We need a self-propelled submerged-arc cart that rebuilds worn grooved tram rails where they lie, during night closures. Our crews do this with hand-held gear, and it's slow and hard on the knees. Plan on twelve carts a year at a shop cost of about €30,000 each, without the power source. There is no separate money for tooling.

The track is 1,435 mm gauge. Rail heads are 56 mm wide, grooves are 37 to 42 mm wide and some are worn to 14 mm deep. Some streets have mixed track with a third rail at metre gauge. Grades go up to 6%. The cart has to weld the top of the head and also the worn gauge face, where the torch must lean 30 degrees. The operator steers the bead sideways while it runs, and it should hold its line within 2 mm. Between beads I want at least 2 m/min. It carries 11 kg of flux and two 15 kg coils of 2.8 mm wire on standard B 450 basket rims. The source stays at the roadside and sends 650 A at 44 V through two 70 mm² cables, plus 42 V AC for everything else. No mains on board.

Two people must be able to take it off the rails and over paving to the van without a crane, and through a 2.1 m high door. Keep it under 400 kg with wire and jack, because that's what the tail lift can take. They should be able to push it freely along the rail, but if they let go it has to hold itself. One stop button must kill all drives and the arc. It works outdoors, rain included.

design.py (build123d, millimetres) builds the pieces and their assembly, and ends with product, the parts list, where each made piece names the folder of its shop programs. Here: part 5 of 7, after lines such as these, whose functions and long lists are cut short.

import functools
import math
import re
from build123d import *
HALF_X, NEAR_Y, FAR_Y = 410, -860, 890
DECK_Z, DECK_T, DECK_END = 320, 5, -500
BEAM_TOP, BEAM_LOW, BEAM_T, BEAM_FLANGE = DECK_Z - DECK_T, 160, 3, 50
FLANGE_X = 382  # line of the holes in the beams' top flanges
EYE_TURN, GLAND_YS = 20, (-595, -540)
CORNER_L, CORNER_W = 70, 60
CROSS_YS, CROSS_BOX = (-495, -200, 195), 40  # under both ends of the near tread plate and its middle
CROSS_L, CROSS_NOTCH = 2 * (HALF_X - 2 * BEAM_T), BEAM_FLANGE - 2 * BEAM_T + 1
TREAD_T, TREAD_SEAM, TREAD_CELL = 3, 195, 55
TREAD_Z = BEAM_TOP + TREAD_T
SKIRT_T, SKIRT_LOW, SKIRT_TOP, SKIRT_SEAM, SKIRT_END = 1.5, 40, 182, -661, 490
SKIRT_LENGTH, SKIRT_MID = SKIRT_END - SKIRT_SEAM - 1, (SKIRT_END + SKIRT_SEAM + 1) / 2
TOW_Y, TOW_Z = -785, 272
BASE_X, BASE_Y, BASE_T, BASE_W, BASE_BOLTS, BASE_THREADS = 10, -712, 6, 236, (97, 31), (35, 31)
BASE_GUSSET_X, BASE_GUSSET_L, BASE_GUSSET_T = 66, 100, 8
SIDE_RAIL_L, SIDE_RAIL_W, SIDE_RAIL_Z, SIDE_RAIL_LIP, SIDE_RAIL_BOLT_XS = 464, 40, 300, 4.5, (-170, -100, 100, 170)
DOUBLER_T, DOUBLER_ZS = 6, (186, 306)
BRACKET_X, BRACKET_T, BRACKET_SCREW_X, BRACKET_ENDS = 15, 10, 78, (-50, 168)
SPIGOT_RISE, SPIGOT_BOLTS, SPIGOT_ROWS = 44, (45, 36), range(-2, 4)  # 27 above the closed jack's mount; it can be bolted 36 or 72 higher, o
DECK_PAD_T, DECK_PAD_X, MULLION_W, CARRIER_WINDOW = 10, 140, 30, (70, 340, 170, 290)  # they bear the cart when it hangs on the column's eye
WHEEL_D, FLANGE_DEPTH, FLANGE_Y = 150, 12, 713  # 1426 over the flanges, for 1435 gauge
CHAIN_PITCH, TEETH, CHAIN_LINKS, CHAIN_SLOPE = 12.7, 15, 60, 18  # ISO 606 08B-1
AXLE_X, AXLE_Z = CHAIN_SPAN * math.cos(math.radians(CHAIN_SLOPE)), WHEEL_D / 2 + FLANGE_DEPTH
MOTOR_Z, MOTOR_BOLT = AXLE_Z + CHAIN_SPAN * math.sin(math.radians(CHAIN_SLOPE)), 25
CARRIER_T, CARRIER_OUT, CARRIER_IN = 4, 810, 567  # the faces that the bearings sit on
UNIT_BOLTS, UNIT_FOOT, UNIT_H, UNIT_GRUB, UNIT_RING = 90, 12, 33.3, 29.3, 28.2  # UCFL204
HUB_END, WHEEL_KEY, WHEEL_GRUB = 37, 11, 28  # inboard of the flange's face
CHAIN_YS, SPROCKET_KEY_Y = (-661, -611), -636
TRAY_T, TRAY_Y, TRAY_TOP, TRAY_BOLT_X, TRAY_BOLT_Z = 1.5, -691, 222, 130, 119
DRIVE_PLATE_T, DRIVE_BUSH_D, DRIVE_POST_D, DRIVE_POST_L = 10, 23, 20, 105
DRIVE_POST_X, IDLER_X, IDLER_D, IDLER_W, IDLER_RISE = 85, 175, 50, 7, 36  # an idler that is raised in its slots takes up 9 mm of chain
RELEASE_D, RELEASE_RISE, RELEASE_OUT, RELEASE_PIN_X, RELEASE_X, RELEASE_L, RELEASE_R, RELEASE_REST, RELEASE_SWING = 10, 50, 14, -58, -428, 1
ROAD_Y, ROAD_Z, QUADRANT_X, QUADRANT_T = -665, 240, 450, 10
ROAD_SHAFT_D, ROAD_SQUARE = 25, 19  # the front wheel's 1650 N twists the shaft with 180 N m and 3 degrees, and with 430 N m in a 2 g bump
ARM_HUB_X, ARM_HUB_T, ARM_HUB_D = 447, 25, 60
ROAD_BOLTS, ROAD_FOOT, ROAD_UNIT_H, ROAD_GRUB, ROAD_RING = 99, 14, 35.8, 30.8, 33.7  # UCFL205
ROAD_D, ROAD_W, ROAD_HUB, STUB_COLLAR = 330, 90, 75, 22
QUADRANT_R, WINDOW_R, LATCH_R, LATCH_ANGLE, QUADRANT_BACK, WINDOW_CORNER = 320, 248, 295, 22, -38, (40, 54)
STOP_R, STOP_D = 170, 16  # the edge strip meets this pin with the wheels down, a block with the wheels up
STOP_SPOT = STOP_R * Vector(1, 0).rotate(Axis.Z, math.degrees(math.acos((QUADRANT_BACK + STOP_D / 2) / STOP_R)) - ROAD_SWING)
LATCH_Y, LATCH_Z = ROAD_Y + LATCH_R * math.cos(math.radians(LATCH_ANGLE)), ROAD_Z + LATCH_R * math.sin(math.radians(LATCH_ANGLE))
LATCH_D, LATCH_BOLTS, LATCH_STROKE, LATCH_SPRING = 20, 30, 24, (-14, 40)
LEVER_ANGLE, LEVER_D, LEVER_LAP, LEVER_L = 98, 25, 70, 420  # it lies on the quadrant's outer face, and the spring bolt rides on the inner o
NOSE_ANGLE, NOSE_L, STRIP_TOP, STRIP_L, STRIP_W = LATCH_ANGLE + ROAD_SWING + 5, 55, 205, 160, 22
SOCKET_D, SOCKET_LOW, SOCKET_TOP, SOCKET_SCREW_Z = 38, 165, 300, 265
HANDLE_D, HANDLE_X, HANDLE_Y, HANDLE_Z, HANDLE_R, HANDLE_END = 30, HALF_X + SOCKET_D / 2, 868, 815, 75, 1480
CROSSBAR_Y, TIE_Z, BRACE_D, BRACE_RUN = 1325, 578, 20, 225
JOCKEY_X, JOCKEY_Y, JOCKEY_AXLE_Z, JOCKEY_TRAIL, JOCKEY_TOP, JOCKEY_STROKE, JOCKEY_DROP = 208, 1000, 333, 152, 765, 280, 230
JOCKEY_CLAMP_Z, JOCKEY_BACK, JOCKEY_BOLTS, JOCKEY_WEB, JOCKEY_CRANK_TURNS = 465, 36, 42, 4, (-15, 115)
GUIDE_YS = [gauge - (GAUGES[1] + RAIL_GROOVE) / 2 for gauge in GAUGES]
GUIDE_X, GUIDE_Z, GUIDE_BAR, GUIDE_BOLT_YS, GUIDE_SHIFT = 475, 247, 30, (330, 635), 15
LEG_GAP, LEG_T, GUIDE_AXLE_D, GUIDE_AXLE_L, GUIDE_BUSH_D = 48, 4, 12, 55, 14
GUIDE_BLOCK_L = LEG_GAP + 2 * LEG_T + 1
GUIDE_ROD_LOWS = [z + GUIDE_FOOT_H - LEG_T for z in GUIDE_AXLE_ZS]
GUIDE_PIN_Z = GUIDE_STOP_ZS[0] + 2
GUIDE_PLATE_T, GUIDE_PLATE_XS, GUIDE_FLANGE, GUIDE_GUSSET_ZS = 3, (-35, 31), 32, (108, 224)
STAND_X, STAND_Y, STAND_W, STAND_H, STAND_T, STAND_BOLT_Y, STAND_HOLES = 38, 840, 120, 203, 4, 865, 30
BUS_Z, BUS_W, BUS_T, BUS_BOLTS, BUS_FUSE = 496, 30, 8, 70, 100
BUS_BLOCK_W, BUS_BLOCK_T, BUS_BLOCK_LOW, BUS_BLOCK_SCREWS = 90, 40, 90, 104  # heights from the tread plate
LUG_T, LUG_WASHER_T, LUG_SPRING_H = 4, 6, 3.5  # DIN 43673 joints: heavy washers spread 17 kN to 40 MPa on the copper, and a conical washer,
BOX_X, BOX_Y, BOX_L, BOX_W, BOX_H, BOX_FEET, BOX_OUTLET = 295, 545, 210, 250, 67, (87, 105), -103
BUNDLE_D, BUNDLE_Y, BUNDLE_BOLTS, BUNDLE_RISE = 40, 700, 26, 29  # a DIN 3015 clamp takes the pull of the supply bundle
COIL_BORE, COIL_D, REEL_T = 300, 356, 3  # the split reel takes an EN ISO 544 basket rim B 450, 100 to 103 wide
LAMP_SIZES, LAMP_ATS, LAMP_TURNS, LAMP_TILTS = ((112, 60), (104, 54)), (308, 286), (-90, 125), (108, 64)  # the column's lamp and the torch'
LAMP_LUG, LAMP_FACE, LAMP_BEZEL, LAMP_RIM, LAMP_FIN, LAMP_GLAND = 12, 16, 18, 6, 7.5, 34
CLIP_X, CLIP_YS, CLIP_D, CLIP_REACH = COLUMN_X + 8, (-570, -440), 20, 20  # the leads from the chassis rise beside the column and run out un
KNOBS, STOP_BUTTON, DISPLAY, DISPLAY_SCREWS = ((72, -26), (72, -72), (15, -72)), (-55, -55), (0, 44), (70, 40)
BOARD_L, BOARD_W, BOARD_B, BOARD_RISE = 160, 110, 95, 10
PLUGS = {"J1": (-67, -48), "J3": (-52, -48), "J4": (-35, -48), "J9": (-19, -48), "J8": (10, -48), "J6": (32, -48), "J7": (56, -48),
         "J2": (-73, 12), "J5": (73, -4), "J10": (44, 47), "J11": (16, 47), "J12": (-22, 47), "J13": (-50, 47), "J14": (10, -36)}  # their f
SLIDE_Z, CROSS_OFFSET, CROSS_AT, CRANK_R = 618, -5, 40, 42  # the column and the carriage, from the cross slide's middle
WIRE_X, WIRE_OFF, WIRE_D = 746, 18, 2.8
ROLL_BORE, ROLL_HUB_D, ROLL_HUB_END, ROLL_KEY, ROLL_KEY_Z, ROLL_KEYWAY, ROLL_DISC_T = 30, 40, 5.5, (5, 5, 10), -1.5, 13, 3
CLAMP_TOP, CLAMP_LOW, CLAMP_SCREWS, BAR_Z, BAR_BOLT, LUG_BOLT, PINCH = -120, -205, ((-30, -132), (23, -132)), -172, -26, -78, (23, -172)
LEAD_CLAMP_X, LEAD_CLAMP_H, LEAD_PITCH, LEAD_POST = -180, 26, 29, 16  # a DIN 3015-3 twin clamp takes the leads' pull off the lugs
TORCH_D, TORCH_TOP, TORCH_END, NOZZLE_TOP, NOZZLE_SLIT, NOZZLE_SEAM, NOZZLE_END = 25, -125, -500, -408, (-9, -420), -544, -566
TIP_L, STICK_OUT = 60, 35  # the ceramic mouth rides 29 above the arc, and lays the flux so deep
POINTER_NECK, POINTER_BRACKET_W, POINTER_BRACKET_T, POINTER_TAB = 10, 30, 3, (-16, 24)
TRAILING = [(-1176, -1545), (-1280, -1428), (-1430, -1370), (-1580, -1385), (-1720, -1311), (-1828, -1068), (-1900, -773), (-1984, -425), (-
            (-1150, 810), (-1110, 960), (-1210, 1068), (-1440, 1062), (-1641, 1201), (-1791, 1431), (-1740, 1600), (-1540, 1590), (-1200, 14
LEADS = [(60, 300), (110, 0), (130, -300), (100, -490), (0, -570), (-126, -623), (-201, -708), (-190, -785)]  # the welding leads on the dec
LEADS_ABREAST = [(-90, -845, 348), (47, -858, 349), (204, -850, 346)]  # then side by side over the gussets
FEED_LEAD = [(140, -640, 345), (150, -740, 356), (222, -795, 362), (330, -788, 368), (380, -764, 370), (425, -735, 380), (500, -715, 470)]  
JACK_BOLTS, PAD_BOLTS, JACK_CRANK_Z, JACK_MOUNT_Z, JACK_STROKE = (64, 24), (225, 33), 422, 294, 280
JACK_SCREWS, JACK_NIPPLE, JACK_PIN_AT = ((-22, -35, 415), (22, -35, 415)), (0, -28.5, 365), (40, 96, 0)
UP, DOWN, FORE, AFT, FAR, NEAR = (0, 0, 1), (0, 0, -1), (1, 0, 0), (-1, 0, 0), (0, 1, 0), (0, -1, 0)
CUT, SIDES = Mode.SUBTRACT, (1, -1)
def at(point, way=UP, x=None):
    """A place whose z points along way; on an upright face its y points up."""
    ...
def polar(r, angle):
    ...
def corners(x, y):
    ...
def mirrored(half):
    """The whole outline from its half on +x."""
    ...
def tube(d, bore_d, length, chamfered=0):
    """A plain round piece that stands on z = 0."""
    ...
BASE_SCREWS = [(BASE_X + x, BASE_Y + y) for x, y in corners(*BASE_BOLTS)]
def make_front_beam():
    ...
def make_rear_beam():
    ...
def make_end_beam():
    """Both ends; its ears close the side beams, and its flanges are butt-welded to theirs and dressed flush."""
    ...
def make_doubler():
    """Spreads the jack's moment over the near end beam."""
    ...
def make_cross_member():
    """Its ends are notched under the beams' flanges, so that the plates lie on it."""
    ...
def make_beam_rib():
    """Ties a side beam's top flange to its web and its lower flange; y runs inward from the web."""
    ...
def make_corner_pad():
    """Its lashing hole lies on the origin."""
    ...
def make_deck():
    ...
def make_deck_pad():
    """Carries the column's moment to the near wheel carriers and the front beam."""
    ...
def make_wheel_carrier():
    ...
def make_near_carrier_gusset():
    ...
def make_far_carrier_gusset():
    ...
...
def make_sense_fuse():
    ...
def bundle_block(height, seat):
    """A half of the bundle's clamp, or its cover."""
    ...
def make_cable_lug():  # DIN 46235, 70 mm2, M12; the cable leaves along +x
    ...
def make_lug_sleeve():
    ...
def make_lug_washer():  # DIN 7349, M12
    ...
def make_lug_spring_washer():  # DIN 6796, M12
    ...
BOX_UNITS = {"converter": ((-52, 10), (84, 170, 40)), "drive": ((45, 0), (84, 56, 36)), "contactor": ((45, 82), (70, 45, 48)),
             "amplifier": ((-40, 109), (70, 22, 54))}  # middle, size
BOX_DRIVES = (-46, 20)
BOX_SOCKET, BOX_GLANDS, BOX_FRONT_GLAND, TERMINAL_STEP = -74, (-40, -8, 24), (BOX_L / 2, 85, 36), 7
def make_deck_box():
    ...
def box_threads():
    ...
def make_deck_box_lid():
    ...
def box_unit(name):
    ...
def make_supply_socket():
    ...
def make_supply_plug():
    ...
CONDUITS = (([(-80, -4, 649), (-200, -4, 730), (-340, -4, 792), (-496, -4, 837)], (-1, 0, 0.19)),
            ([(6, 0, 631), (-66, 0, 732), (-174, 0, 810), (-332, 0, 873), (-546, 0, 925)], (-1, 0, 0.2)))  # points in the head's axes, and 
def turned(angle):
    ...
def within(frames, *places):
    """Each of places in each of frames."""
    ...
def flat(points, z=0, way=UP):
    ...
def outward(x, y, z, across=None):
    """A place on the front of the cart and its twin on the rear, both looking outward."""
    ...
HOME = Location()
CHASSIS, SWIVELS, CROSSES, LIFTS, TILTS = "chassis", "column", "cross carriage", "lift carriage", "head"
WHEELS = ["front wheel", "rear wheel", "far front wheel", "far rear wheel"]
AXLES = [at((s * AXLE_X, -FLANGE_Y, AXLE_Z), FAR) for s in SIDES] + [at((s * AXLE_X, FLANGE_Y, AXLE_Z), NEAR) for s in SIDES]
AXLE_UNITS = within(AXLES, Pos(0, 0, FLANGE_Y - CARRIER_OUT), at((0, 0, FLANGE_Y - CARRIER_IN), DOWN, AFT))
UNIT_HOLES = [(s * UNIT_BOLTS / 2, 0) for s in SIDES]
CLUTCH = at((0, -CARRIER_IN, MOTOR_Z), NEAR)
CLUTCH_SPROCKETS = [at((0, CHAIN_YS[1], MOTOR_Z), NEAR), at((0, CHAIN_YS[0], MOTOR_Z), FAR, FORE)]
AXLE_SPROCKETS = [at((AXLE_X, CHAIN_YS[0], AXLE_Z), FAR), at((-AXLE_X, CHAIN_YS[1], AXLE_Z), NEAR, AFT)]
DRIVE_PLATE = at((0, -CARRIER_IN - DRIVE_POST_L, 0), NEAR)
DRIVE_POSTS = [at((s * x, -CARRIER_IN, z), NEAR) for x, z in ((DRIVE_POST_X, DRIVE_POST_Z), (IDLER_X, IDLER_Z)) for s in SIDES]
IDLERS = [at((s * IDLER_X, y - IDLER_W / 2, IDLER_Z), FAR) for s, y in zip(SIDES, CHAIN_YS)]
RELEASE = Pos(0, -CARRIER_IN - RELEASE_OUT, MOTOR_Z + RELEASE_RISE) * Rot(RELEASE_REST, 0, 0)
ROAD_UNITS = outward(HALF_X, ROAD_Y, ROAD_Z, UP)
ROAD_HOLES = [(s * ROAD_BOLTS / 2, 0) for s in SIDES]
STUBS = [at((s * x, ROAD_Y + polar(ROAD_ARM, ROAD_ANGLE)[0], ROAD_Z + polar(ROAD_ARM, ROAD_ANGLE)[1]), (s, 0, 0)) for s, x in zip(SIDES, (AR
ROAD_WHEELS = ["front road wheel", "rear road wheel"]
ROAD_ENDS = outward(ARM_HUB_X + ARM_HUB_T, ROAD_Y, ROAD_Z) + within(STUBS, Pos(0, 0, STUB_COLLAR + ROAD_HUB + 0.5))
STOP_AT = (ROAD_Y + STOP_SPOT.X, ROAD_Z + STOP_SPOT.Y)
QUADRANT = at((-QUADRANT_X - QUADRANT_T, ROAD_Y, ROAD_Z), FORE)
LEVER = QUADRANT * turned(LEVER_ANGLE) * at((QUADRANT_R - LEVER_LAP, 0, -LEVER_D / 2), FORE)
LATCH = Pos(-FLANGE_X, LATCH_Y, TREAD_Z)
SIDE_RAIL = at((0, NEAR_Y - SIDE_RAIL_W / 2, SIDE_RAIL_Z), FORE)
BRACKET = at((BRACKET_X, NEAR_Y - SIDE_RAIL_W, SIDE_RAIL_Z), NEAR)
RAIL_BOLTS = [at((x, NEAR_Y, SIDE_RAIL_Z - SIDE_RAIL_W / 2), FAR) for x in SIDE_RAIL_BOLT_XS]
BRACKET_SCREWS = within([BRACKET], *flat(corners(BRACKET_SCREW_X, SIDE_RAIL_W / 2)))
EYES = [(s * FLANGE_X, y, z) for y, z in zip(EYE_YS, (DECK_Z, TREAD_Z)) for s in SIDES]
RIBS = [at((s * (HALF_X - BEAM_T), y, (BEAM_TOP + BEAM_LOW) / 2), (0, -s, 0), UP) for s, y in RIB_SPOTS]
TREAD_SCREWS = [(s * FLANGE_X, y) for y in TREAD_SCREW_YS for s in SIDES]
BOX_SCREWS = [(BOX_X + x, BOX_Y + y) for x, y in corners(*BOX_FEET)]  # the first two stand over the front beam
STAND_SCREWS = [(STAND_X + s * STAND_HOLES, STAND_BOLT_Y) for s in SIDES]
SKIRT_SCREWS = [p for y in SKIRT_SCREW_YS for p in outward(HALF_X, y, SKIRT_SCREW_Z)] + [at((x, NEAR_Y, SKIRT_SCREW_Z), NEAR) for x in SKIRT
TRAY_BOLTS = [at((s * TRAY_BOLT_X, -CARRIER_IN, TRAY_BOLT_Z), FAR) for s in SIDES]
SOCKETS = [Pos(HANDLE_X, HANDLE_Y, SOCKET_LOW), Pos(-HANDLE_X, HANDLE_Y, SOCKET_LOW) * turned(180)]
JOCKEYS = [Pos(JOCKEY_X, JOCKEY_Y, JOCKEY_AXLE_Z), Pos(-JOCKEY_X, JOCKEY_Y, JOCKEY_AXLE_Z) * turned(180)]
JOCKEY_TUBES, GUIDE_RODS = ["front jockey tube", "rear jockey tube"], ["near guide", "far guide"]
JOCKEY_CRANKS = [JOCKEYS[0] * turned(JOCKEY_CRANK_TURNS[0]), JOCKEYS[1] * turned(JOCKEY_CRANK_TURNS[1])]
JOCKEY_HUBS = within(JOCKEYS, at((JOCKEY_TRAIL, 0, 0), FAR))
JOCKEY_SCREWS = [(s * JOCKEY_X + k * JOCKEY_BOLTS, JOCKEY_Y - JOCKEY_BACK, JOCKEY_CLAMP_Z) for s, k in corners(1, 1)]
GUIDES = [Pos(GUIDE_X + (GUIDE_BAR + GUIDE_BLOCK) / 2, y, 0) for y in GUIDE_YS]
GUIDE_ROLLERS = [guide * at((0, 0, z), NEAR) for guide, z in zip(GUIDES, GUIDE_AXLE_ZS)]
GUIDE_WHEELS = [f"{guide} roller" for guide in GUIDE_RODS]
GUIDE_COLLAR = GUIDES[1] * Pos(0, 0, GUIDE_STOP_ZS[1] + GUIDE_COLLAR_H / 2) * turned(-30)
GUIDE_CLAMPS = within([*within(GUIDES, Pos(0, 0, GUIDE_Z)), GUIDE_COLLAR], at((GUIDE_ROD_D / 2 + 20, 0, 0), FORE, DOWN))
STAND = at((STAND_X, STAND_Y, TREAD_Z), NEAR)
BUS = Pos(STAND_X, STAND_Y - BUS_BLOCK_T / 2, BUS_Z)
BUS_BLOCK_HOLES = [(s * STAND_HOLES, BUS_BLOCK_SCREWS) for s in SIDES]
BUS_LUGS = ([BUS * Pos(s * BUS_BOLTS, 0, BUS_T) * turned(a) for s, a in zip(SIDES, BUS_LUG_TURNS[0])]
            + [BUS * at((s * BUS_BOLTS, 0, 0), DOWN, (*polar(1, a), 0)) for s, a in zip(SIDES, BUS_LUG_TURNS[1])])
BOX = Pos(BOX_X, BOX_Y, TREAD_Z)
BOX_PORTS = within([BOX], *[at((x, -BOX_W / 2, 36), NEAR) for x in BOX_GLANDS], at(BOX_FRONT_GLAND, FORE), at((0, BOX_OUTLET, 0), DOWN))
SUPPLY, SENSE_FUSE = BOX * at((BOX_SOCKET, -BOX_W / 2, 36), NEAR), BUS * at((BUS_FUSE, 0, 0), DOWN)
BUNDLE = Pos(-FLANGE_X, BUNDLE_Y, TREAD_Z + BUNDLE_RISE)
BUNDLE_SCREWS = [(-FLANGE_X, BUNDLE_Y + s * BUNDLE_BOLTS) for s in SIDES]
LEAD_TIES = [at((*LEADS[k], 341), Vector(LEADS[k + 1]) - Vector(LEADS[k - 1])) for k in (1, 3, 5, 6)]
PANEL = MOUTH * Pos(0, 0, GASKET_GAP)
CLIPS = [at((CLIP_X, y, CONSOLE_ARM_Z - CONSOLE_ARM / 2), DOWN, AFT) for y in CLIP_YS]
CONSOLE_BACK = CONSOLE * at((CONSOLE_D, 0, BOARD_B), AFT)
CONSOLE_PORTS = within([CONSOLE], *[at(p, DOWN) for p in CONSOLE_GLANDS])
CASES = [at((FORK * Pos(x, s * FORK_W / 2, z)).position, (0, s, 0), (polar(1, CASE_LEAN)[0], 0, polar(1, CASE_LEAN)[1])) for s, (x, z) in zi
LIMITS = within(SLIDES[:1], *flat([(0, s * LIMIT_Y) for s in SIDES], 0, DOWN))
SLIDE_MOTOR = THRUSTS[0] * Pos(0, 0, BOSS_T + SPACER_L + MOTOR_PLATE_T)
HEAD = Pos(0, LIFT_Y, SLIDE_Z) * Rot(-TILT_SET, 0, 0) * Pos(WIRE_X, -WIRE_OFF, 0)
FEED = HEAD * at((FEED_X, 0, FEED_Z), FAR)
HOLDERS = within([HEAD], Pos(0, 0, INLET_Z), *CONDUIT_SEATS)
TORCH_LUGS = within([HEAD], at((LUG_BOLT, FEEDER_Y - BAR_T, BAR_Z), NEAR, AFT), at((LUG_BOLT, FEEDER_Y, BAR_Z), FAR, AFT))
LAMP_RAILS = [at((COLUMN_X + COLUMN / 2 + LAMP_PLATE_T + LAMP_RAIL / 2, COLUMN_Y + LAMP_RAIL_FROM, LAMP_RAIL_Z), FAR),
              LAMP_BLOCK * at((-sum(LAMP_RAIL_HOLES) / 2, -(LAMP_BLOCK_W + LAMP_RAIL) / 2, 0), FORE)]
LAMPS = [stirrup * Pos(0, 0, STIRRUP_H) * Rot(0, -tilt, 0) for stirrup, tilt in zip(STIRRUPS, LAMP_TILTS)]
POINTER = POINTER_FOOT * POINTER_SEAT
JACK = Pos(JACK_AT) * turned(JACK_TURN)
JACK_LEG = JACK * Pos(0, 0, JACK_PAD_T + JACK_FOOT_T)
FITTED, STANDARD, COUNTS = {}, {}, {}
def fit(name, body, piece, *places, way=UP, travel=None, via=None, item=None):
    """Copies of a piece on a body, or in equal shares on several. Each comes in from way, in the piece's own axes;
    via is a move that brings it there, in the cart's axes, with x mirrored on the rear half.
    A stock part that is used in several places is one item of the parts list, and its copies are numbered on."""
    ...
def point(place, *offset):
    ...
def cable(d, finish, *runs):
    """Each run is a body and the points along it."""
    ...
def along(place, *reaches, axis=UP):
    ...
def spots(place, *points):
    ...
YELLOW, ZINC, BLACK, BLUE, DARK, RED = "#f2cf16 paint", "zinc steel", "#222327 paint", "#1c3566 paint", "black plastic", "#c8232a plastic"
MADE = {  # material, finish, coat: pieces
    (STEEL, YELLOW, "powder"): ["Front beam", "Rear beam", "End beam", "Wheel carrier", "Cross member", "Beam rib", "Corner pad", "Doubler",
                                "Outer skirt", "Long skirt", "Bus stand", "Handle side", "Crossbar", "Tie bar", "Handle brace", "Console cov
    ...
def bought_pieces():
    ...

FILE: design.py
def cables():
    rubber, sleeve, grey = "black rubber", "#6f6278 plastic", "grey plastic"
    lug = lambda place: spots(place, (58, 0, 10.5), (88, 0, 10.5))
    clamped = lambda place: spots(place, *[(LUG_BOLT - LEAD_CLAMP_X + x, 0, 10.5) for x in (32, 15)]) + lug(place)[::-1]
    gland = lambda place: along(place, -14, 30)
    plug = lambda name, *rises: spots(CONSOLE_BACK, *[(PLUGS[name][0] + 2.5, PLUGS[name][1], BOARD_RISE + rise) for rise in rises or (7, 28)])
    ports = dict(zip(("J7", "J10", "J6", "J8", "J4", "J13", "J1"), CONSOLE_PORTS))
    console = lambda name: plug(name) + spots(ports[name], (-70, 0, -20), (-25, 0, -42)) + gland(ports[name]) + spots(ports[name], (22, 0, 95), (24, 0, 170))
    feed, travel = (("drive", y) for y in BOX_DRIVES)
    converter, contactor, amplifier = ((name, BOX_UNITS[name][0][1]) for name in ("converter", "contactor", "amplifier"))

    def terminal(unit, k):
        """The k-th terminal from the middle of a unit in the deck box, and a point over it."""
        (x, _), (_, width, height) = BOX_UNITS[unit[0]]
        return spots(BOX, *[(x + k * TERMINAL_STEP, unit[1] - width / 2 + y, z) for y, z in ((5, height - 6), (1, 54))])

    def socket(x):
        return spots(SUPPLY, (x, 0, -10), (x, 6, -28))

    def to_console(name, u, v):
        """Up beside the column and out under the arm, at u, v from the middle of the clips."""
        x, z = CLIP_REACH + u, CLIP_D / 2 + 2 + v
        return (SWIVELS, *spots(CLIPS[0], (x, v - 52, 190), (x, v - 52, 75), (x, -24, z + 4), (x, -6, z), (x, 14, z)), *spots(CLIPS[1], (x, -14, z), (x, 14, z), (x - 30, 55 + u, z + 6), (x - 66, 65 + 4 * u, z - 28)), *console(name)[::-1])

    motor_top, feed_top = point(CLUTCH, -165, 30, -72), point(HEAD, -124, -82, 130)
    in_handle = [(HANDLE_END, HANDLE_Z), (HANDLE_Y + HANDLE_R + 30, HANDLE_Z), *[(HANDLE_Y + HANDLE_R + y, HANDLE_Z - HANDLE_R + z) for y, z in (polar(HANDLE_R, a) for a in (90, 120, 150, 180))],
                 *[(HANDLE_Y, z) for z in (HANDLE_Z - HANDLE_R - 30, SOCKET_LOW + 20, SOCKET_LOW - 5, SOCKET_LOW - 12)]]
    column_lamp, torch_lamp = (along(lamp * Pos(LAMP_GLAND, 0, depth - LAMP_FACE), 0, 14) for lamp, (_, depth) in zip(LAMPS, LAMP_SIZES))
    bundle = lambda y, z: spots(BUNDLE, (60, y, z), (85, y, z))
    return [
        cable(BUNDLE_D, rubber, (CHASSIS, *[(x, y, 20) for x, y in TRAILING], (-760, 940, 70), (-620, 770, 250), *along(BUNDLE, -90, -25, 25, 60, axis=FORE))),
        cable(16, rubber, (CHASSIS, *bundle(-9, 6), (-225, 672, 385), (-155, 660, 455), (-100, 685, 510), *lug(BUS_LUGS[1])[::-1])),
        cable(16, rubber, (CHASSIS, *bundle(9, 6), (-230, 700, 375), (-170, 692, 430), (-118, 712, 480), *lug(BUS_LUGS[3])[::-1])),
        cable(16, rubber, (CHASSIS, *lug(BUS_LUGS[2]), (25, 665, 494), (-25, 612, 474), (-55, 555, 415), (-45, 470, 345), (0, 385, 332), *[(x, y, 332) for x, y in LEADS],
                           *[(x, y - 9, z) for x, y, z in LEADS_ABREAST], (318, -815, 338)), (SWIVELS, (403, -778, 362)), (TILTS, (480, -745, 428), *clamped(TORCH_LUGS[0]))),
        cable(16, rubber, (CHASSIS, *lug(BUS_LUGS[0]), (35, 662, 522), (-22, 605, 497), (-55, 540, 430), (-45, 460, 362), (0, 385, 350), *[(x, y, 350) for x, y in LEADS],
                           *[(x, y + 9, z + 3) for x, y, z in LEADS_ABREAST], (312, -796, 338)), (SWIVELS, (400, -752, 352)), (TILTS, (480, -715, 421), *clamped(TORCH_LUGS[1]))),
        cable(12, rubber, (CHASSIS, *bundle(0, -11), (-230, 680, 332), (-130, 600, 345), (0, 400, 368), (130, 285, 368), *along(SUPPLY, 115, 74))),
        *[cable(3, DARK, (CHASSIS, *spots(tie, *[(x, y, 0) for x, y in mirrored([(1, 18.5), (6.7, 15.7), (9.5, 9), (9.5, -9), (6.7, -15.7), (1, -18.5)])]))) for tie in LEAD_TIES],  # ties round the welding leads
        # Power link, signal link, feed motor with its ties, electrode sense, travel motor, travel encoder, clutch, switch grip
        # From the deck's glands the encoder's and the clutch's leads drop to the deck, where the lowered head passes over them
        cable(9, rubber, (CHASSIS, *terminal(converter, 1), *gland(BOX_PORTS[0]), (258, 250, 330), (262, 40, 326), (252, -300, 326), (232, -500, 332), (228, -590, 390)), to_console("J1", 4.5, 2)),
        cable(8, rubber, (CHASSIS, *terminal(feed, -3), *gland(BOX_PORTS[1]), (280, 250, 330), (274, 40, 326), (264, -300, 326), (244, -500, 332), (239, -590, 390)), to_console("J10", -4.5, 3)),
        cable(10, sleeve, (CHASSIS, *terminal(feed, -1), *gland(BOX_PORTS[2]), (305, 250, 340), (200, -100, 338), (165, -480, 332), *FEED_LEAD[:3]),
              (SWIVELS, *FEED_LEAD[3:6]), (TILTS, FEED_LEAD[6], (530, -725, 620), (570, -722, 745), feed_top)),
        *[cable(2, DARK, (CHASSIS if k < 3 else SWIVELS, *spots(at(FEED_LEAD[k], Vector(FEED_LEAD[k + 1]) - Vector(FEED_LEAD[k - 1])), *[(*polar(6, a), 0) for a in range(10, 360, 68)]))) for k in range(1, 6)],
        cable(5, rubber, (CHASSIS, *terminal(amplifier, 3), *spots(BOX, (20, 112, 52), (70, 108, 42)), *gland(BOX_PORTS[3]), (438, 660, 345), (405, 700, 330), (330, 750, 324), (200, 800, 330),
                          *along(SENSE_FUSE, 100, 48))),
        cable(8, rubber, (CHASSIS, *terminal(travel, -3), *spots(BOX, (-3, -30, 44), (-3, -80, 38)), *gland(BOX_PORTS[4]), (270, 385, 255), (150, 195, 255), (-80, -200, 258), (-165, -420, 215), motor_top)),
        cable(6, rubber, (CHASSIS, point(CLUTCH, -243, 52, -41), (-240, -520, 258), (-100, -480, 262), (250, -500, 258), (350, -535, 262), *gland(Pos(FLANGE_X, GLAND_YS[1], DECK_Z)),
                          (382, -514, 368), (378, -486, 366), (352, -460, 338), (302, -468, 332), (262, -520, 350), (242, -590, 405)), to_console("J8", -3.5, -5)),
        cable(6, rubber, (CHASSIS, *spots(CLUTCH, (60, 10, 19), (74, 12, 19)), (120, -590, 250), (200, -598, 262), (350, -597, 262), *gland(Pos(FLANGE_X, GLAND_YS[0], DECK_Z)),
                          (371, -572, 376), (358, -535, 364), (338, -503, 336), (295, -498, 338), (256, -525, 362), (232, -590, 408)), to_console("J6", 3, -5.5)),
        cable(5, rubber, (CHASSIS, *[(HANDLE_X, y, z) for y, z in in_handle], (HANDLE_X - 14, HANDLE_Y - 6, 132), (380, 845, 135), (330, 835, 185),  # then through the carriers, and tied under the cross members
                          *[(300, y, z) for y, z in ((CARRIER_OUT, 215), (CARRIER_IN, 255), *[(y, BEAM_TOP - CROSS_BOX - 3) for y in CROSS_YS[:0:-1]])],
                          (200, CROSS_YS[0] + 30, 268), (130, -550, 215), *spots(CLUTCH, (105, 18, 6), (76, 0, 9), (60, -2, 9)))),
        cable(3, ZINC, ("jack tube", point(JACK_LEG, 24, 32, JACK_MOUNT_Z + 36), point(JACK_LEG, 34, 46, JACK_MOUNT_Z - 6), point(JACK * Pos(JACK_PIN_AT), -10, 0, 103))),
        # Cross motor, its limit switches; one pair runs on from the column's lamp to the pointer and the torch's lamp
        cable(6, rubber, (SWIVELS, *console("J4"), (345, -275, 690), (322, -245, 645), *along(SLIDE_MOTOR, 140, 110))),
        *[cable(3, rubber, (SWIVELS, *console("J13"), (340, -285, 690), (268, -380, 660), *way, *along(switch, 34, 14)))
          for switch, way in zip(LIMITS, ([(245, -520, SLIDE_Z)], [(200, -590, SLIDE_Z), (196, -760, SLIDE_Z), (235, -875, SLIDE_Z)]))],
        cable(6, rubber, (SWIVELS, *console("J7"), (250, -480, 768), (160, -515, 815), (175, -545, 950), (270, -580, 1050), (290, -572, 1118), *column_lamp[::-1])),
        cable(8, rubber, (SWIVELS, *column_lamp, (290, -578, 1120), (270, -600, 1070), (205, -635, 1040), (186, -670, 1025), (190, -750, 1035), (190, -825, 1015), (190, -865, 920), (190, -861, 780),
                          (186, -790, 620), (180, -765, 470), (205, -790, 385), (325, -778, 378), (420, -722, 382)),
              (TILTS, (500, -680, 410), point(POINTER, -8, 25, 50), *along(POINTER, 28, POINTER_NECK))),
        cable(5, rubber, (TILTS, *along(POINTER, POINTER_NECK, 26), point(POINTER, 10, 32, 40), point(HEAD, -90, 10, -268),
                          *spots(LAMP_RAILS[1], (0, -20, -15), (0, -14, 60), (0, -16, 215), (4, -30, 290), (18, -28, 345), (48, 4, 380), (80, 28, 368), (96, 36, 334)), *torch_lamp[::-1])),
        # In the console
        cable(3, grey, (SWIVELS, *spots(PANEL * Pos(DISPLAY), (0, 25, -12), (2, 30, -45)), *plug("J12")[::-1])),
        *[cable(1.5, colour, (SWIVELS, *spots(PANEL * Pos(knob), (x, 0, -38), (x - 6, 6, -60)), *plug("J11")[::-1])) for knob in KNOBS for x, colour in ((-5, RED), (0, "white plastic"), (5, DARK))],
        cable(4, RED, (SWIVELS, *spots(PANEL * Pos(STOP_BUTTON), (0, 0, -46), (-8, 12, -68)), *plug("J2")[::-1])),
        *[cable(4, grey, (SWIVELS, *plug(a, 7, 34), *plug(b, 34, 7))) for a, b in (("J1", "J3"), ("J4", "J9"), ("J6", "J14"))],  # pairs of the power link, the motor's and the clutch's cable
        cable(4, grey, (SWIVELS, *plug("J1", 7, 18), *spots(CONSOLE_BACK, (-46, -42, 44), (0, -28, 44), (57, -10, 44)), *plug("J5", 18, 7))),
        # In the deck box: 42 V AC; 58 V and 24 V through the contactor, each a pair of 1.5 mm2
        cable(7, RED, (CHASSIS, *socket(-5), *terminal(converter, -3)[::-1])),
        *[cable(6, RED, (CHASSIS, *terminal(converter, a), *spots(BOX, (x - 12, -58, 56), (x, 35, 52)), *terminal(contactor, b)[::-1])) for a, x, b in ((2, -6, -3), (3, 4, -2))],
        cable(6, RED, (CHASSIS, *terminal(contactor, 2), point(BOX, 60, 20, 54), *terminal(travel, 2)[::-1])),
        cable(6, RED, (CHASSIS, *terminal(contactor, 3), point(BOX, 74, -10, 54), *terminal(feed, 3)[::-1])),
        # Coil and weld start from the power link; weld start, work sense and the source's set value to the socket; the amplifier's supply; signals
        cable(5, grey, (CHASSIS, *terminal(converter, 1), *spots(BOX, (-10, -62, 48), (32, 25, 48)), *terminal(contactor, -1)[::-1])),
        cable(4, grey, (CHASSIS, *socket(6), *spots(BOX, (-45, -90, 53), (-10, -80, 55), (42, -40, 55), (45, 35, 55)), *terminal(contactor, 0)[::-1])),
        cable(4, grey, (CHASSIS, *socket(1), *spots(BOX, (-64, -76, 52), (-64, -55, 53), (-72, 75, 53)), *terminal(amplifier, -3)[::-1])),
        cable(4, RED, (CHASSIS, *terminal(converter, 0), *spots(BOX, (-50, -55, 53), (-47, 75, 53)), *terminal(amplifier, -1)[::-1])),
        cable(4, grey, (CHASSIS, *terminal(feed, -3), point(BOX, 30, -40, 50), *terminal(travel, -1)[::-1])),
        cable(4, grey, (CHASSIS, *terminal(feed, -3), *spots(BOX, (4, -52, 42), (-26, 30, 50)), *terminal(amplifier, 1)[::-1])),
        cable(WIRE_D, "copper", (SWIVELS, *spots(CASES[1], (*polar(COIL_D / 2, 250), 70), (40, -215, 70), (100, -243, 70))),
              (TILTS, *along(HEAD * at(CONDUITS[0][0][-1], CONDUITS[0][1]), 100, 80, 40, 0, -24), *spots(HEAD, *CONDUITS[0][0][-2::-1]), *along(HOLDERS[1], 46, 22, -15),
               *along(HEAD, 320, 100, -110, TORCH_END - TIP_L - STICK_OUT))),
    ]


def pieces():
    made = {name: {"folder": name.lower().replace(" ", "_"), "material": material, "finish": finish} for (material, finish, _), names in MADE.items() for name in names}
    return {**made, **{name: {"bought": size, "finish": ZINC} for name, size in STANDARD.items()}, **bought_pieces()}


if __name__ == "__main__":
    assembly = Compound(children=[
        *fit("Front beam", CHASSIS, make_front_beam(), Pos(HALF_X, 0, 0)),  # Front beam
        *fit("Wheel carrier", CHASSIS, make_wheel_carrier(), *[at((0, y, 0), NEAR) for y in (-CARRIER_OUT, CARRIER_T - CARRIER_IN, CARRIER_IN, CARRIER_OUT + CARRIER_T)], way=AFT, travel=80),  # Wheel carrier
        *fit("Cross member", CHASSIS, make_cross_member(), *[at((CROSS_L / 2, y, BEAM_TOP - CROSS_BOX / 2), AFT) for y in CROSS_YS], travel=80),  # Cross member
        *fit("Rear beam", CHASSIS, make_rear_beam(), Pos(-HALF_X, 0, 0), way=AFT),  # Rear beam
        *fit("End beam", CHASSIS, make_end_beam(), Pos(0, NEAR_Y, 0), Pos(0, FAR_Y, 0) * turned(180), way=NEAR),  # End beam
        *fit("Doubler", CHASSIS, make_doubler(), at((0, NEAR_Y + BEAM_T, 0), FAR), travel=DOUBLER_T + 2),  # Doubler
        *fit("Weld nut", CHASSIS, weld_nut(12), *flat([p[:2] for p in EYES], BEAM_TOP - BEAM_T, DOWN), via=(-70, 0, 0)),  # Weld nut
        *fit("Tread nut", CHASSIS, weld_nut(6), *flat(TREAD_SCREWS + BOX_SCREWS[:2] + BUNDLE_SCREWS, BEAM_TOP - BEAM_T, DOWN), via=(-70, 0, 0)),  # Tread nut
        *fit("Stand nut", CHASSIS, weld_nut(6), *flat(STAND_SCREWS, BEAM_TOP - BEAM_T, DOWN), via=(0, -45, 0)),  # Stand nut
        *fit("Skirt nut", CHASSIS, weld_nut(6), *within(SKIRT_SCREWS, at((0, 0, -BEAM_T), DOWN)), travel=BEAM_FLANGE),  # Skirt nut
        *fit("Stop pin", CHASSIS, make_stop_pin(), at((-HALF_X, *STOP_AT), AFT)),  # Stop pin
        *fit("Beam rib", CHASSIS, make_beam_rib(), *RIBS, way=FAR, travel=BEAM_FLANGE),  # Beam rib
        *fit("Near carrier gusset", CHASSIS, make_near_carrier_gusset(), *[at((s * AXLE_X, -CARRIER_OUT - CARRIER_T, 0), AFT) for s in SIDES], way=FORE, travel=80),  # Near carrier gusset
        *fit("Far carrier gusset", CHASSIS, make_far_carrier_gusset(), *[at((s * AXLE_X, CARRIER_OUT + CARRIER_T, 0), FORE) for s in SIDES], way=FORE, travel=80),  # Far carrier gusset
        *fit("Corner pad", CHASSIS, make_corner_pad(), *[at((s * FLANGE_X, FAR_Y - CORNER_W / 2, BEAM_TOP), UP, (s, 0, 0)) for s in SIDES]),  # Corner pad
        *fit("Deck pad", CHASSIS, make_deck_pad(), Pos(0, 0, BEAM_TOP - DECK_PAD_T)),  # Deck pad
        *fit("Deck", CHASSIS, make_deck(), Pos(0, 0, BEAM_TOP)),  # Deck
        *fit("Base nut", CHASSIS, weld_nut(10), *flat(BASE_SCREWS, BEAM_TOP, DOWN), travel=BEAM_TOP),  # Base nut
        *fit("Tow pad", CHASSIS, make_tow_pad(), at((HALF_X, TOW_Y, TOW_Z), FORE)),  # Tow pad
        *fit("Handle socket", CHASSIS, make_handle_socket(), *SOCKETS, way=FORE),  # Handle socket
        *fit("Socket nut", CHASSIS, weld_nut(8), *within(SOCKETS, at((SOCKET_D / 2, 0, SOCKET_SCREW_Z - SOCKET_LOW), FORE))),  # Socket nut
        *fit("Jockey bracket", CHASSIS, make_jockey_bracket(), *[Pos(s * JOCKEY_X, FAR_Y, JOCKEY_CLAMP_Z - 265) for s in SIDES], way=FAR),  # Jockey bracket
        *fit("Side rail", CHASSIS, make_side_rail(), SIDE_RAIL, way=AFT),  # Side rail
        *fit("Slot nut", CHASSIS, make_slot_nut(), *within(RAIL_BOLTS + BRACKET_SCREWS, Pos(0, 0, -SIDE_RAIL_LIP)), way=FORE, travel=SIDE_RAIL_L),  # Slot nut
        *fit("Side rail bolt", CHASSIS, "ISO4017 M8x20", *within(RAIL_BOLTS, Pos(0, 0, BEAM_T + DOUBLER_T)), travel=80, item="Hex bolt M8x20"),  # Hex bolt M8x20
        *fit("Rail cap", CHASSIS, make_rail_cap(), *outward(SIDE_RAIL_L / 2, NEAR_Y - SIDE_RAIL_W / 2, SIDE_RAIL_Z)),  # Rail cap
        *fit("Jack bracket", CHASSIS, make_jack_bracket(), BRACKET),  # Jack bracket
        *fit("Bracket washer", CHASSIS, tube(13.5, 8.7, 2.5), *within(BRACKET_SCREWS, Pos(0, 0, BRACKET_T))),  # Bracket washer
        *fit("Bracket screw", CHASSIS, "ISO4762 M8x25", *within(BRACKET_SCREWS, Pos(0, 0, BRACKET_T + 2.5))),  # Bracket screw
        *fit("Spigot plate", CHASSIS, make_spigot_plate(), BRACKET * Pos(0, SPIGOT_RISE, BRACKET_T)),  # Spigot plate
        *fit("Jack spigot", CHASSIS, make_jack_spigot(), BRACKET * Pos(0, SPIGOT_RISE, 2 * BRACKET_T)),  # Jack spigot
        *fit("Spigot washer", CHASSIS, "ISO7089 M8", *within([BRACKET * Pos(0, SPIGOT_RISE)], *flat(corners(*SPIGOT_BOLTS), 2 * BRACKET_T)), item="Washer M8"),  # Washer M8
        *fit("Spigot screw", CHASSIS, "ISO4762 M8x20", *within([BRACKET * Pos(0, SPIGOT_RISE)], *flat(corners(*SPIGOT_BOLTS), 2 * BRACKET_T + 1.6))),  # Spigot screw
        *fit("Near tread plate", CHASSIS, make_near_tread_plate(), Pos(0, 0, BEAM_TOP)),  # Near tread plate
        *fit("Far tread plate", CHASSIS, make_far_tread_plate(), Pos(0, 0, BEAM_TOP)),  # Far tread plate
        *fit("Tread screw", CHASSIS, "ISO7380 M6x12", *flat(TREAD_SCREWS, TREAD_Z)),  # Tread screw
        *fit("Lifting eye", CHASSIS, eye_bolt(12, 20.5, 30, 54, 53), *[Pos(p) * turned(EYE_TURN) for p in EYES]),  # Lifting eye
        *fit("Base plate", CHASSIS, make_base_plate(), Pos(0, 0, DECK_Z)),  # Base plate
        *fit("Base gusset", CHASSIS, make_base_gusset(), *[at((BASE_X + s * BASE_GUSSET_X, NEAR_Y, DECK_Z + BASE_T), AFT, UP) for s in SIDES], way=FORE),  # Base gusset
        *fit("Base washer", CHASSIS, "ISO7089 M10", *flat(BASE_SCREWS, DECK_Z + BASE_T), item="Washer M10"),  # Washer M10
        *fit("Base bolt", CHASSIS, "ISO4017 M10x25", *flat(BASE_SCREWS, DECK_Z + BASE_T + 2)),  # Base bolt
        *fit("Deck gland", CHASSIS, make_cable_gland(), *flat([(FLANGE_X, y) for y in GLAND_YS], DECK_Z)),  # Deck gland
        *fit("Travel motor", CHASSIS, make_travel_motor(), CLUTCH * Pos(0, 0, -CARRIER_T), way=DOWN, travel=45),  # Travel motor
        *fit("Travel motor shaft", "drive shaft", make_travel_shaft(), CLUTCH * Pos(0, 0, -CARRIER_T), way=DOWN, travel=45),  # Travel motor shaft
        *fit("Clutch key", "drive shaft", parallel_key(6, 6, 20), CLUTCH * Pos(6.5, 0, 20 - CARRIER_T), way=FORE),  # Clutch key
        *fit("Clutch coil", CHASSIS, make_clutch_coil(), CLUTCH, travel=35),  # Clutch coil
        *fit("Clutch rotor", "drive shaft", make_clutch_rotor(), CLUTCH, travel=35),  # Clutch rotor
        *fit("Release cam", "clutch release", make_release_cam(), RELEASE, way=NEAR, travel=35),  # Release cam
        *fit("Return spring", CHASSIS, make_return_spring(), RELEASE, way=NEAR, travel=35),  # Return spring
        *fit("Clutch screw", CHASSIS, "ISO4762 M6x45", *within([CLUTCH], *flat(corners(MOTOR_BOLT, MOTOR_BOLT), 28))),  # Clutch screw
        *fit("Drive key", "drive shaft", parallel_key(6, 6, 50), CLUTCH * Pos(6.5, 0, -SPROCKET_KEY_Y - CARRIER_IN), way=FORE),  # Drive key
        *fit("Drive sprocket", "drive shaft", make_sprocket(), *CLUTCH_SPROCKETS, travel=64),  # Drive sprocket
        *fit("Drive set screw", "drive shaft", "ISO4026 M6x12", *within(CLUTCH_SPROCKETS, at((0, 21.99, 14), FAR)), via=(70, 0, 0)),  # Drive set screw
        *fit("Release rod", "clutch release", make_release_rod(), RELEASE, way=AFT),  # Release rod
        *fit("Release pin", "clutch release", tube(4.04, 2.4, 20), RELEASE * at((RELEASE_PIN_X, 10, 0), NEAR), travel=32, via=(0, 0, -200)),  # Release pin
        *fit("Drive plate", CHASSIS, make_drive_plate(), DRIVE_PLATE),  # Drive plate
        *fit("Drive bush", CHASSIS, tube(DRIVE_BUSH_D + 0.06, 20.04, DRIVE_PLATE_T), DRIVE_PLATE * Pos(0, MOTOR_Z)),  # Drive bush
        *fit("Post bolt", CHASSIS, "ISO4017 M10x140", *within(DRIVE_POSTS, Pos(0, 0, DRIVE_POST_L + DRIVE_PLATE_T))),  # Post bolt
        *fit("Drive post", CHASSIS, make_drive_post(), *DRIVE_POSTS, way=DOWN, travel=135),  # Drive post
        *fit("Outer grip ring", CHASSIS, make_grip_ring(), *within(IDLERS, at((0, 0, -0.2), DOWN)), way=DOWN, travel=135),  # Outer grip ring
        *fit("Chain idler", CHASSIS, make_chain_idler(), *IDLERS, travel=135),  # Chain idler
        *fit("Inner grip ring", CHASSIS, make_grip_ring(), *within(IDLERS, Pos(0, 0, IDLER_W + 0.2)), travel=135),  # Inner grip ring
        *fit("Post washer", CHASSIS, "ISO7089 M10", *within(DRIVE_POSTS, at((0, 0, -CARRIER_T), DOWN)), travel=24, item="Washer M10"),  # Washer M10
        *fit("Post nut", CHASSIS, "ISO7040 M10", *within(DRIVE_POSTS, at((0, 0, -CARRIER_T - 2), DOWN)), travel=24, item="Lock nut M10"),  # Lock nut M10
        *fit("Axle", WHEELS, make_axle(), *AXLES),  # Axle
        *fit("Wheel key", WHEELS, parallel_key(8, 7, 40), *within(AXLES, Pos(8.5, 0, WHEEL_KEY)), way=FORE),  # Wheel key
        *fit("Rail wheel", WHEELS, make_rail_wheel(), *AXLES, way=DOWN, travel=140),  # Rail wheel
        *fit("Wheel set screw", WHEELS, "ISO4026 M8x12", *within(AXLES, at((0, 24.49, WHEEL_GRUB), FAR))),  # Wheel set screw
        *fit("Axle key", WHEELS[:2], parallel_key(6, 6, 50), *within(AXLES[:2], Pos(6.5, 0, FLANGE_Y + SPROCKET_KEY_Y)), way=FORE),  # Axle key
        *fit("Axle sprocket", WHEELS[:2], make_sprocket(), *AXLE_SPROCKETS, travel=100),  # Axle sprocket
        *fit("Sprocket set screw", WHEELS[:2], "ISO4026 M6x12", *within(AXLE_SPROCKETS, at((0, 21.99, 14), FAR))),  # Sprocket set screw
        *fit("Axle bearing", CHASSIS, bearing_unit(113, 60, UNIT_BOLTS, 12, UNIT_FOOT, 25.5, UNIT_RING), *AXLE_UNITS, way=DOWN),  # Axle bearing
        *fit("Axle bearing insert", WHEELS, bearing_insert(20, UNIT_RING, UNIT_H, UNIT_GRUB), *AXLE_UNITS, way=DOWN),  # Axle bearing insert
        *fit("Axle insert screw", WHEELS, "ISO4026 M6x5", *within(AXLE_UNITS, at((0, 14.99, UNIT_GRUB), FAR))),  # Axle insert screw
        *fit("Axle bearing bolt", CHASSIS, "ISO4017 M10x30", *within(AXLE_UNITS, *flat(UNIT_HOLES, -CARRIER_T, DOWN)), travel=31),  # Axle bearing bolt
        *fit("Axle bearing nut", CHASSIS, "ISO7040 M10", *within(AXLE_UNITS, *flat(UNIT_HOLES, UNIT_FOOT)), travel=14.5, item="Lock nut M10"),  # Lock nut M10
        *fit("Chain", CHASSIS, make_chain(), *[at((0, y, MOTOR_Z), NEAR) * turned(a) for y, a in zip(CHAIN_YS, (-CHAIN_SLOPE, 180 + CHAIN_SLOPE))]),  # Chain
        *fit("Chain tray", CHASSIS, make_chain_tray(), HOME, way=DOWN),  # Chain tray
        *fit("Tray nut", CHASSIS, "CLINCH M6", *within(TRAY_BOLTS, at((0, 0, -TRAY_T), DOWN))),  # Tray nut

        *fit("Tray bolt", CHASSIS, "ISO4017 M6x12", *within(TRAY_BOLTS, Pos(0, 0, CARRIER_T))),  # Tray bolt
        *fit("Road shaft", "road arms", make_road_shaft(), Pos(0, ROAD_Y, ROAD_Z), way=FORE),  # Road shaft
        *fit("Road bearing", CHASSIS, bearing_unit(130, 68, ROAD_BOLTS, 16, ROAD_FOOT, 27, ROAD_RING), *ROAD_UNITS, travel=65),  # Road bearing
        *fit("Road bearing insert", "road arms", bearing_insert(ROAD_SHAFT_D, ROAD_RING, ROAD_UNIT_H, ROAD_GRUB), *ROAD_UNITS, travel=65),  # Road bearing insert
        *fit("Road bearing washer", CHASSIS, "ISO7089 M14", *within(ROAD_UNITS, *flat(ROAD_HOLES, ROAD_FOOT))),  # Road bearing washer
        *fit("Road bearing bolt", CHASSIS, "ISO4017 M14x40", *within(ROAD_UNITS, *flat(ROAD_HOLES, ROAD_FOOT + 2.5))),  # Road bearing bolt
        *fit("Road bearing nut", CHASSIS, "ISO7040 M14", *within(ROAD_UNITS, *flat(ROAD_HOLES, -BEAM_T, DOWN)), travel=66, via=(0, 30, 0)),  # Road bearing nut
        *fit("Road insert screw", "road arms", "ISO4026 M6x5", *within(ROAD_UNITS, at((0, ROAD_SHAFT_D / 2 + 5, ROAD_GRUB), FAR))),  # Road insert screw
        *fit("Outer skirt", CHASSIS, make_outer_skirt(), HOME, way=NEAR),  # Outer skirt
        *fit("Long skirt", CHASSIS, make_long_skirt(), *outward(HALF_X, SKIRT_MID, 0)),  # Long skirt
        *fit("Skirt washer", CHASSIS, "ISO7089 M6", *within(SKIRT_SCREWS, Pos(0, 0, SKIRT_T)), item="Washer M6"),  # Washer M6
        *fit("Skirt screw", CHASSIS, "ISO7380 M6x12", *within(SKIRT_SCREWS, Pos(0, 0, SKIRT_T + 1.6))),  # Skirt screw
        *fit("Road arm", "road arms", make_road_arm(), at((ARM_HUB_X, ROAD_Y, ROAD_Z), FORE)),  # Road arm
        *fit("Quadrant", "road arms", make_quadrant(), QUADRANT, way=DOWN, travel=20),  # Quadrant
        *fit("Nose block", "road arms", make_nose_block(), QUADRANT * Pos(polar(QUADRANT_R, NOSE_ANGLE)) * turned(NOSE_ANGLE + 180), way=NEAR),  # Nose block
        *fit("Edge strip", "road arms", make_edge_strip(), QUADRANT * Pos(QUADRANT_BACK, STRIP_TOP) * turned(-90), way=NEAR),  # Edge strip
        *fit("Stop block", "road arms", make_nose_block(), QUADRANT * Pos(STOP_SPOT) * at((-NOSE_L / 2, -STOP_D / 2, 2 * QUADRANT_T), NEAR), way=FAR, item="Nose block"),  # Nose block
        *fit("Quadrant hub", "road arms", make_quadrant_hub(), at((-ARM_HUB_X, ROAD_Y, ROAD_Z), AFT)),  # Quadrant hub
        *fit("Stub axle", "road arms", make_stub_axle(), *STUBS, travel=12),  # Stub axle
        *fit("Road lever", "road arms", make_road_lever(), LEVER, travel=40),  # Road lever
        *fit("Lever plug", "road arms", tube_plug(LEVER_D, 2.5, LEVER_D / 2), LEVER * at((0, 0, 0), DOWN)),  # Lever plug
        *fit("Lever grip", "road arms", grip(LEVER_D, 105), LEVER * Pos(0, 0, LEVER_L)),  # Lever grip
        *fit("Road rim", ROAD_WHEELS, make_road_rim(), *within(STUBS, Pos(0, 0, STUB_COLLAR)), travel=95),  # Road rim
        *fit("Road tyre", ROAD_WHEELS, make_road_tyre(), *within(STUBS, Pos(0, 0, STUB_COLLAR)), travel=95),  # Road tyre
        *fit("End washer", ["road arms"] * 4 + ["feed roll"], make_end_washer(), *ROAD_ENDS, FEED * Pos(0, 0, 7 + ROLL_DISC_T)),  # End washer
        *fit("Road end bolt", "road arms", "ISO4017 M8x20", *within(ROAD_ENDS, Pos(0, 0, 3)), item="Hex bolt M8x20"),  # Hex bolt M8x20
        *fit("Spring bolt body", CHASSIS, make_spring_bolt_body(), LATCH),  # Spring bolt body
        *fit("Spring bolt", "spring bolt", make_spring_bolt(), LATCH),  # Spring bolt
        *fit("Latch spring", CHASSIS, tube(LATCH_D + 7, LATCH_D + 3.8, LATCH_SPRING[1] - LATCH_SPRING[0]), LATCH * at((LATCH_SPRING[0], 0, LATCH_Z - TREAD_Z), FORE)),  # Latch spring
        *fit("Spring bolt screw", CHASSIS, "ISO4017 M8x25", *within([LATCH], *flat([(0, s * LATCH_BOLTS) for s in SIDES], 4))),  # Spring bolt screw
        *fit("Spring bolt nut", CHASSIS, "ISO7040 M8", *within([LATCH], *flat([(0, s * LATCH_BOLTS) for s in SIDES], -TREAD_T - BEAM_T, DOWN)), travel=17, via=(-45, 0, 0), item="Lock nut M8"),  # Lock nut M8
        *fit("Guide spacer", CHASSIS, make_guide_spacer(), *[at((HALF_X, y, GUIDE_Z), FORE) for y in GUIDE_BOLT_YS]),  # Guide spacer
        *fit("Guide bar", CHASSIS, make_guide_bar(), at((GUIDE_X, GUIDE_YS[0], GUIDE_Z), FAR), way=AFT),  # Guide bar
        *fit("Guide block", CHASSIS, make_guide_block(), *within(GUIDES, Pos(0, 0, GUIDE_Z)), way=FORE),  # Guide block
        *fit("Guide strip", CHASSIS, make_guide_strip(), GUIDES[0] * at((0, GUIDE_BLOCK_L / 2 + LEG_T, 0), NEAR), way=DOWN),  # Guide strip
        *fit("Guide plate", CHASSIS, make_guide_plate(), GUIDES[1], way=NEAR),  # Guide plate
        *fit("Guide gusset", CHASSIS, make_guide_gusset(), *[GUIDES[1] * Pos(GUIDE_PLATE_XS[0] + GUIDE_PLATE_T, -GUIDE_BLOCK_L / 2 - GUIDE_PLATE_T, z) for z in GUIDE_GUSSET_ZS], way=NEAR),  # Guide gusset
        *fit("Guide bolt", CHASSIS, "ISO4017 M10x100", *[at((GUIDE_X + GUIDE_BAR / 2, y, GUIDE_Z), FORE) for y in GUIDE_BOLT_YS]),  # Guide bolt
        *fit("Guide washer", CHASSIS, "ISO7089 M10", *[at((HALF_X - BEAM_T, y, GUIDE_Z), AFT) for y in GUIDE_BOLT_YS], travel=66, item="Washer M10"),  # Washer M10
        *fit("Guide nut", CHASSIS, "ISO7040 M10", *[at((HALF_X - BEAM_T - 2, y, GUIDE_Z), AFT) for y in GUIDE_BOLT_YS], travel=66, item="Lock nut M10"),  # Lock nut M10
        *fit("Guide foot", GUIDE_RODS, make_guide_foot(), *[Pos(roller.position) for roller in GUIDE_ROLLERS], way=DOWN),  # Guide foot
        *fit("Guide rod", GUIDE_RODS[0], make_guide_rod(), GUIDES[0] * Pos(0, 0, GUIDE_ROD_LOWS[0]), travel=20),  # Guide rod
        *fit("Far guide rod", GUIDE_RODS[1], make_far_guide_rod(), GUIDES[1] * Pos(0, 0, GUIDE_ROD_LOWS[1]), travel=20),  # Far guide rod
        *fit("Guide roller", GUIDE_WHEELS, make_guide_roller(), *GUIDE_ROLLERS),  # Guide roller
        *fit("Guide roller bush", GUIDE_WHEELS, tube(GUIDE_BUSH_D + 0.06, GUIDE_AXLE_D + 0.08, 20), *within(GUIDE_ROLLERS, at((0, 0, LEG_GAP / 2 - 21)), at((0, 0, 21 - LEG_GAP / 2), DOWN)), travel=24),  # Guide roller bush
        *fit("Guide axle", GUIDE_RODS, tube(GUIDE_AXLE_D + 0.03, 0, GUIDE_AXLE_L, 0.5), *within(GUIDE_ROLLERS, Pos(0, 0, -GUIDE_AXLE_L / 2))),  # Guide axle
        *fit("Guide pin", GUIDE_RODS[0], tube(4.04, 2.4, 30), GUIDES[0] * at((0, -15, GUIDE_PIN_Z), FAR)),  # Guide pin
        *fit("Guide collar", GUIDE_RODS[1], make_guide_collar(), GUIDE_COLLAR, travel=20),  # Guide collar
        *fit("Guide clamp bolt", CHASSIS, "ISO4017 M8x20", GUIDE_CLAMPS[0], item="Hex bolt M8x20"),  # Hex bolt M8x20
        *fit("Clamping lever", [CHASSIS, GUIDE_RODS[1]], make_clamping_lever(), *GUIDE_CLAMPS[1:]),  # Clamping lever
        *fit("Bus stand", CHASSIS, make_bus_stand(), Pos(STAND_X, STAND_Y, TREAD_Z)),  # Bus stand
        *fit("Bus stand screw", CHASSIS, "ISO4762 M6x16", *flat(STAND_SCREWS, TREAD_Z + STAND_T), item="Cap screw M6x16"),  # Cap screw M6x16
        *fit("Bus insulator", CHASSIS, make_bus_insulator(), STAND),  # Bus insulator
        *fit("Insulator washer", CHASSIS, "ISO7089 M6", *within([STAND], *flat(BUS_BLOCK_HOLES, BUS_BLOCK_T)), item="Washer M6"),  # Washer M6
        *fit("Insulator screw", CHASSIS, "ISO4762 M6x55", *within([STAND], *flat(BUS_BLOCK_HOLES, BUS_BLOCK_T + 1.6))),  # Insulator screw
        *fit("Insulator nut", CHASSIS, "ISO7040 M6", *within([STAND], *flat(BUS_BLOCK_HOLES, -STAND_T, DOWN)), travel=14, item="Lock nut M6"),  # Lock nut M6
        *fit("Bus bar", CHASSIS, make_bus_bar(), BUS),  # Bus bar
        *fit("Bus bar screw", CHASSIS, "ISO4762 M6x25", *within([BUS], *flat([(s * STAND_HOLES, 0) for s in SIDES], BUS_T)), item="Cap screw M6x25"),  # Cap screw M6x25
        *fit("Bus lug", CHASSIS, make_cable_lug(), *BUS_LUGS),  # Bus lug
        *fit("Bus lug sleeve", CHASSIS, make_lug_sleeve(), *BUS_LUGS, way=FORE),  # Bus lug sleeve
        *fit("Bus lug washer", CHASSIS, make_lug_washer(), *within(BUS_LUGS, Pos(0, 0, LUG_T)), item="Lug washer"),  # Lug washer
        *fit("Bus lug bolt", CHASSIS, "ISO4017 M12x45", *within(BUS_LUGS[:2], Pos(0, 0, LUG_T + LUG_WASHER_T))),  # Bus lug bolt
        *fit("Bus spring washer", CHASSIS, make_lug_spring_washer(), *within(BUS_LUGS[2:], Pos(0, 0, LUG_T + LUG_WASHER_T)), travel=20, item="Lug spring washer"),  # Lug spring washer
        *fit("Bus lug nut", CHASSIS, "ISO4032 M12", *within(BUS_LUGS[2:], Pos(0, 0, LUG_T + LUG_WASHER_T + LUG_SPRING_H)), travel=16),  # Bus lug nut
        *fit("Sense fuse", CHASSIS, make_sense_fuse(), SENSE_FUSE),  # Sense fuse
        *fit("Bundle saddle", CHASSIS, bundle_block(BUNDLE_RISE, True), BUNDLE * Pos(0, 0, -BUNDLE_RISE)),  # Bundle saddle
        *fit("Bundle clamp", CHASSIS, bundle_block(BUNDLE_RISE, True), BUNDLE * at((0, 0, BUNDLE_RISE), DOWN), way=DOWN),  # Bundle clamp
        *fit("Bundle cover", CHASSIS, bundle_block(3, False), BUNDLE * Pos(0, 0, BUNDLE_RISE)),  # Bundle cover
        *fit("Bundle bolt", CHASSIS, "ISO4017 M6x80", *flat(BUNDLE_SCREWS, TREAD_Z + 2 * BUNDLE_RISE + 3)),  # Bundle bolt
        *fit("Deck box", CHASSIS, make_deck_box(), BOX),  # Deck box
        *fit("Deck box screw", CHASSIS, "ISO4762 M6x16", *flat(BOX_SCREWS, TREAD_Z + 5), item="Cap screw M6x16"),  # Cap screw M6x16
        *fit("Deck box nut", CHASSIS, "ISO7040 M6", *flat(BOX_SCREWS[2:], BEAM_TOP, DOWN), travel=10, item="Lock nut M6"),  # Lock nut M6
        *fit("Box gland", CHASSIS, make_cable_gland(), *BOX_PORTS),  # Box gland
        *fit("Supply socket", CHASSIS, make_supply_socket(), SUPPLY),  # Supply socket
        *fit("Supply plug", CHASSIS, make_supply_plug(), SUPPLY),  # Supply plug
        *fit("Converter", CHASSIS, box_unit("converter"), BOX * Pos(*BOX_UNITS["converter"][0], 5), travel=BOX_H),  # Converter
        *fit("Speed drive", CHASSIS, box_unit("drive"), *[BOX * Pos(BOX_UNITS["drive"][0][0], y, 5) for y in BOX_DRIVES], travel=BOX_H),  # Speed drive
        *fit("Contactor", CHASSIS, box_unit("contactor"), BOX * Pos(*BOX_UNITS["contactor"][0], 5), travel=BOX_H),  # Contactor
        *fit("Isolating amplifier", CHASSIS, box_unit("amplifier"), BOX * Pos(*BOX_UNITS["amplifier"][0], 5), travel=BOX_H),  # Isolating amplifier
        *fit("Box unit screw", CHASSIS, "ISO4762 M4x6", *within([BOX], *flat(box_threads(), 7)), travel=BOX_H),  # Box unit screw
        *fit("Deck box lid", CHASSIS, make_deck_box_lid(), BOX * Pos(0, 0, BOX_H - 4)),  # Deck box lid
        *fit("Box lid screw", CHASSIS, "ISO7380 M4x12", *within([BOX], *flat(corners(BOX_L / 2 - 8, BOX_W / 2 - 8), BOX_H))),  # Box lid screw
        *fit("Jockey clamp", CHASSIS, make_jockey_clamp(), *[Pos(s * JOCKEY_X, JOCKEY_Y, JOCKEY_CLAMP_Z) for s in SIDES], way=FAR),  # Jockey clamp
        *fit("Jockey tube", JOCKEY_TUBES, make_jockey_tube(), *JOCKEYS, way=FAR),  # Jockey tube
        *fit("Jockey leg", ["front jockey leg", "rear jockey leg"], make_jockey_leg(), *JOCKEYS),  # Jockey leg
        *fit("Jockey crank", ["front jockey crank", "rear jockey crank"], make_jockey_crank(), *JOCKEY_CRANKS),  # Jockey crank
        *fit("Jockey knob", ["front jockey crank", "rear jockey crank"], make_jockey_knob(), *within(JOCKEY_CRANKS, Pos(80, 0, JOCKEY_TOP - JOCKEY_AXLE_Z + 45) * turned(90))),  # Jockey knob
        *fit("Jockey rim", ["front jockey wheel", "rear jockey wheel"], make_jockey_rim(), *JOCKEY_HUBS),  # Jockey rim
        *fit("Jockey tyre", ["front jockey wheel", "rear jockey wheel"], make_jockey_tyre(), *JOCKEY_HUBS),  # Jockey tyre
        *fit("Jockey screw", CHASSIS, make_jockey_screw(), *[at((s * JOCKEY_X, JOCKEY_Y + 24, JOCKEY_CLAMP_Z), FAR) for s in SIDES]),  # Jockey screw
        *fit("Jockey bolt", CHASSIS, "ISO4017 M10x25", *[at((x, y - JOCKEY_WEB, z), NEAR) for x, y, z in JOCKEY_SCREWS]),  # Jockey bolt
        *fit("Jockey nut", CHASSIS, "ISO7040 M10", *[at((x, y + 6, z), FAR) for x, y, z in JOCKEY_SCREWS], travel=16, item="Lock nut M10"),  # Lock nut M10
        *fit("Handle side", CHASSIS, make_handle_side(), *[Pos(s * HANDLE_X, HANDLE_Y, SOCKET_LOW) for s in SIDES], travel=SOCKET_TOP - SOCKET_LOW + 2),  # Handle side
        *fit("Crossbar", CHASSIS, make_crossbar(), at((0, CROSSBAR_Y, HANDLE_Z), FAR, FORE), travel=HANDLE_END - CROSSBAR_Y + 20),  # Crossbar
        *fit("Tie bar", CHASSIS, make_tie_bar(), at((HANDLE_D / 2 - HANDLE_X, HANDLE_Y, TIE_Z), FORE), way=AFT, travel=40),  # Tie bar
        *fit("Handle brace", CHASSIS, make_handle_brace(), *[at((s * HANDLE_X, HANDLE_Y + HANDLE_D / 2, HANDLE_Z - HANDLE_D / 2 - BRACE_RUN), (0, 1, 1), (0, -1, 1)) for s in SIDES], way=AFT),  # Handle brace
        *fit("Handle plug", CHASSIS, make_handle_plug(), *flat([(s * HANDLE_X, HANDLE_Y) for s in SIDES], SOCKET_LOW, DOWN)),  # Handle plug
        *fit("Switch grip", CHASSIS, make_switch_grip(), at((HANDLE_X, HANDLE_END, HANDLE_Z), FAR)),  # Switch grip
        *fit("Handle grip", CHASSIS, grip(HANDLE_D, 110), at((-HANDLE_X, HANDLE_END, HANDLE_Z), FAR)),  # Handle grip
        *fit("Handle bolt", CHASSIS, "ISO4017 M8x16", *within(SOCKETS, at((HANDLE_D / 2 + 16, 0, SOCKET_SCREW_Z - SOCKET_LOW), FORE))),  # Handle bolt
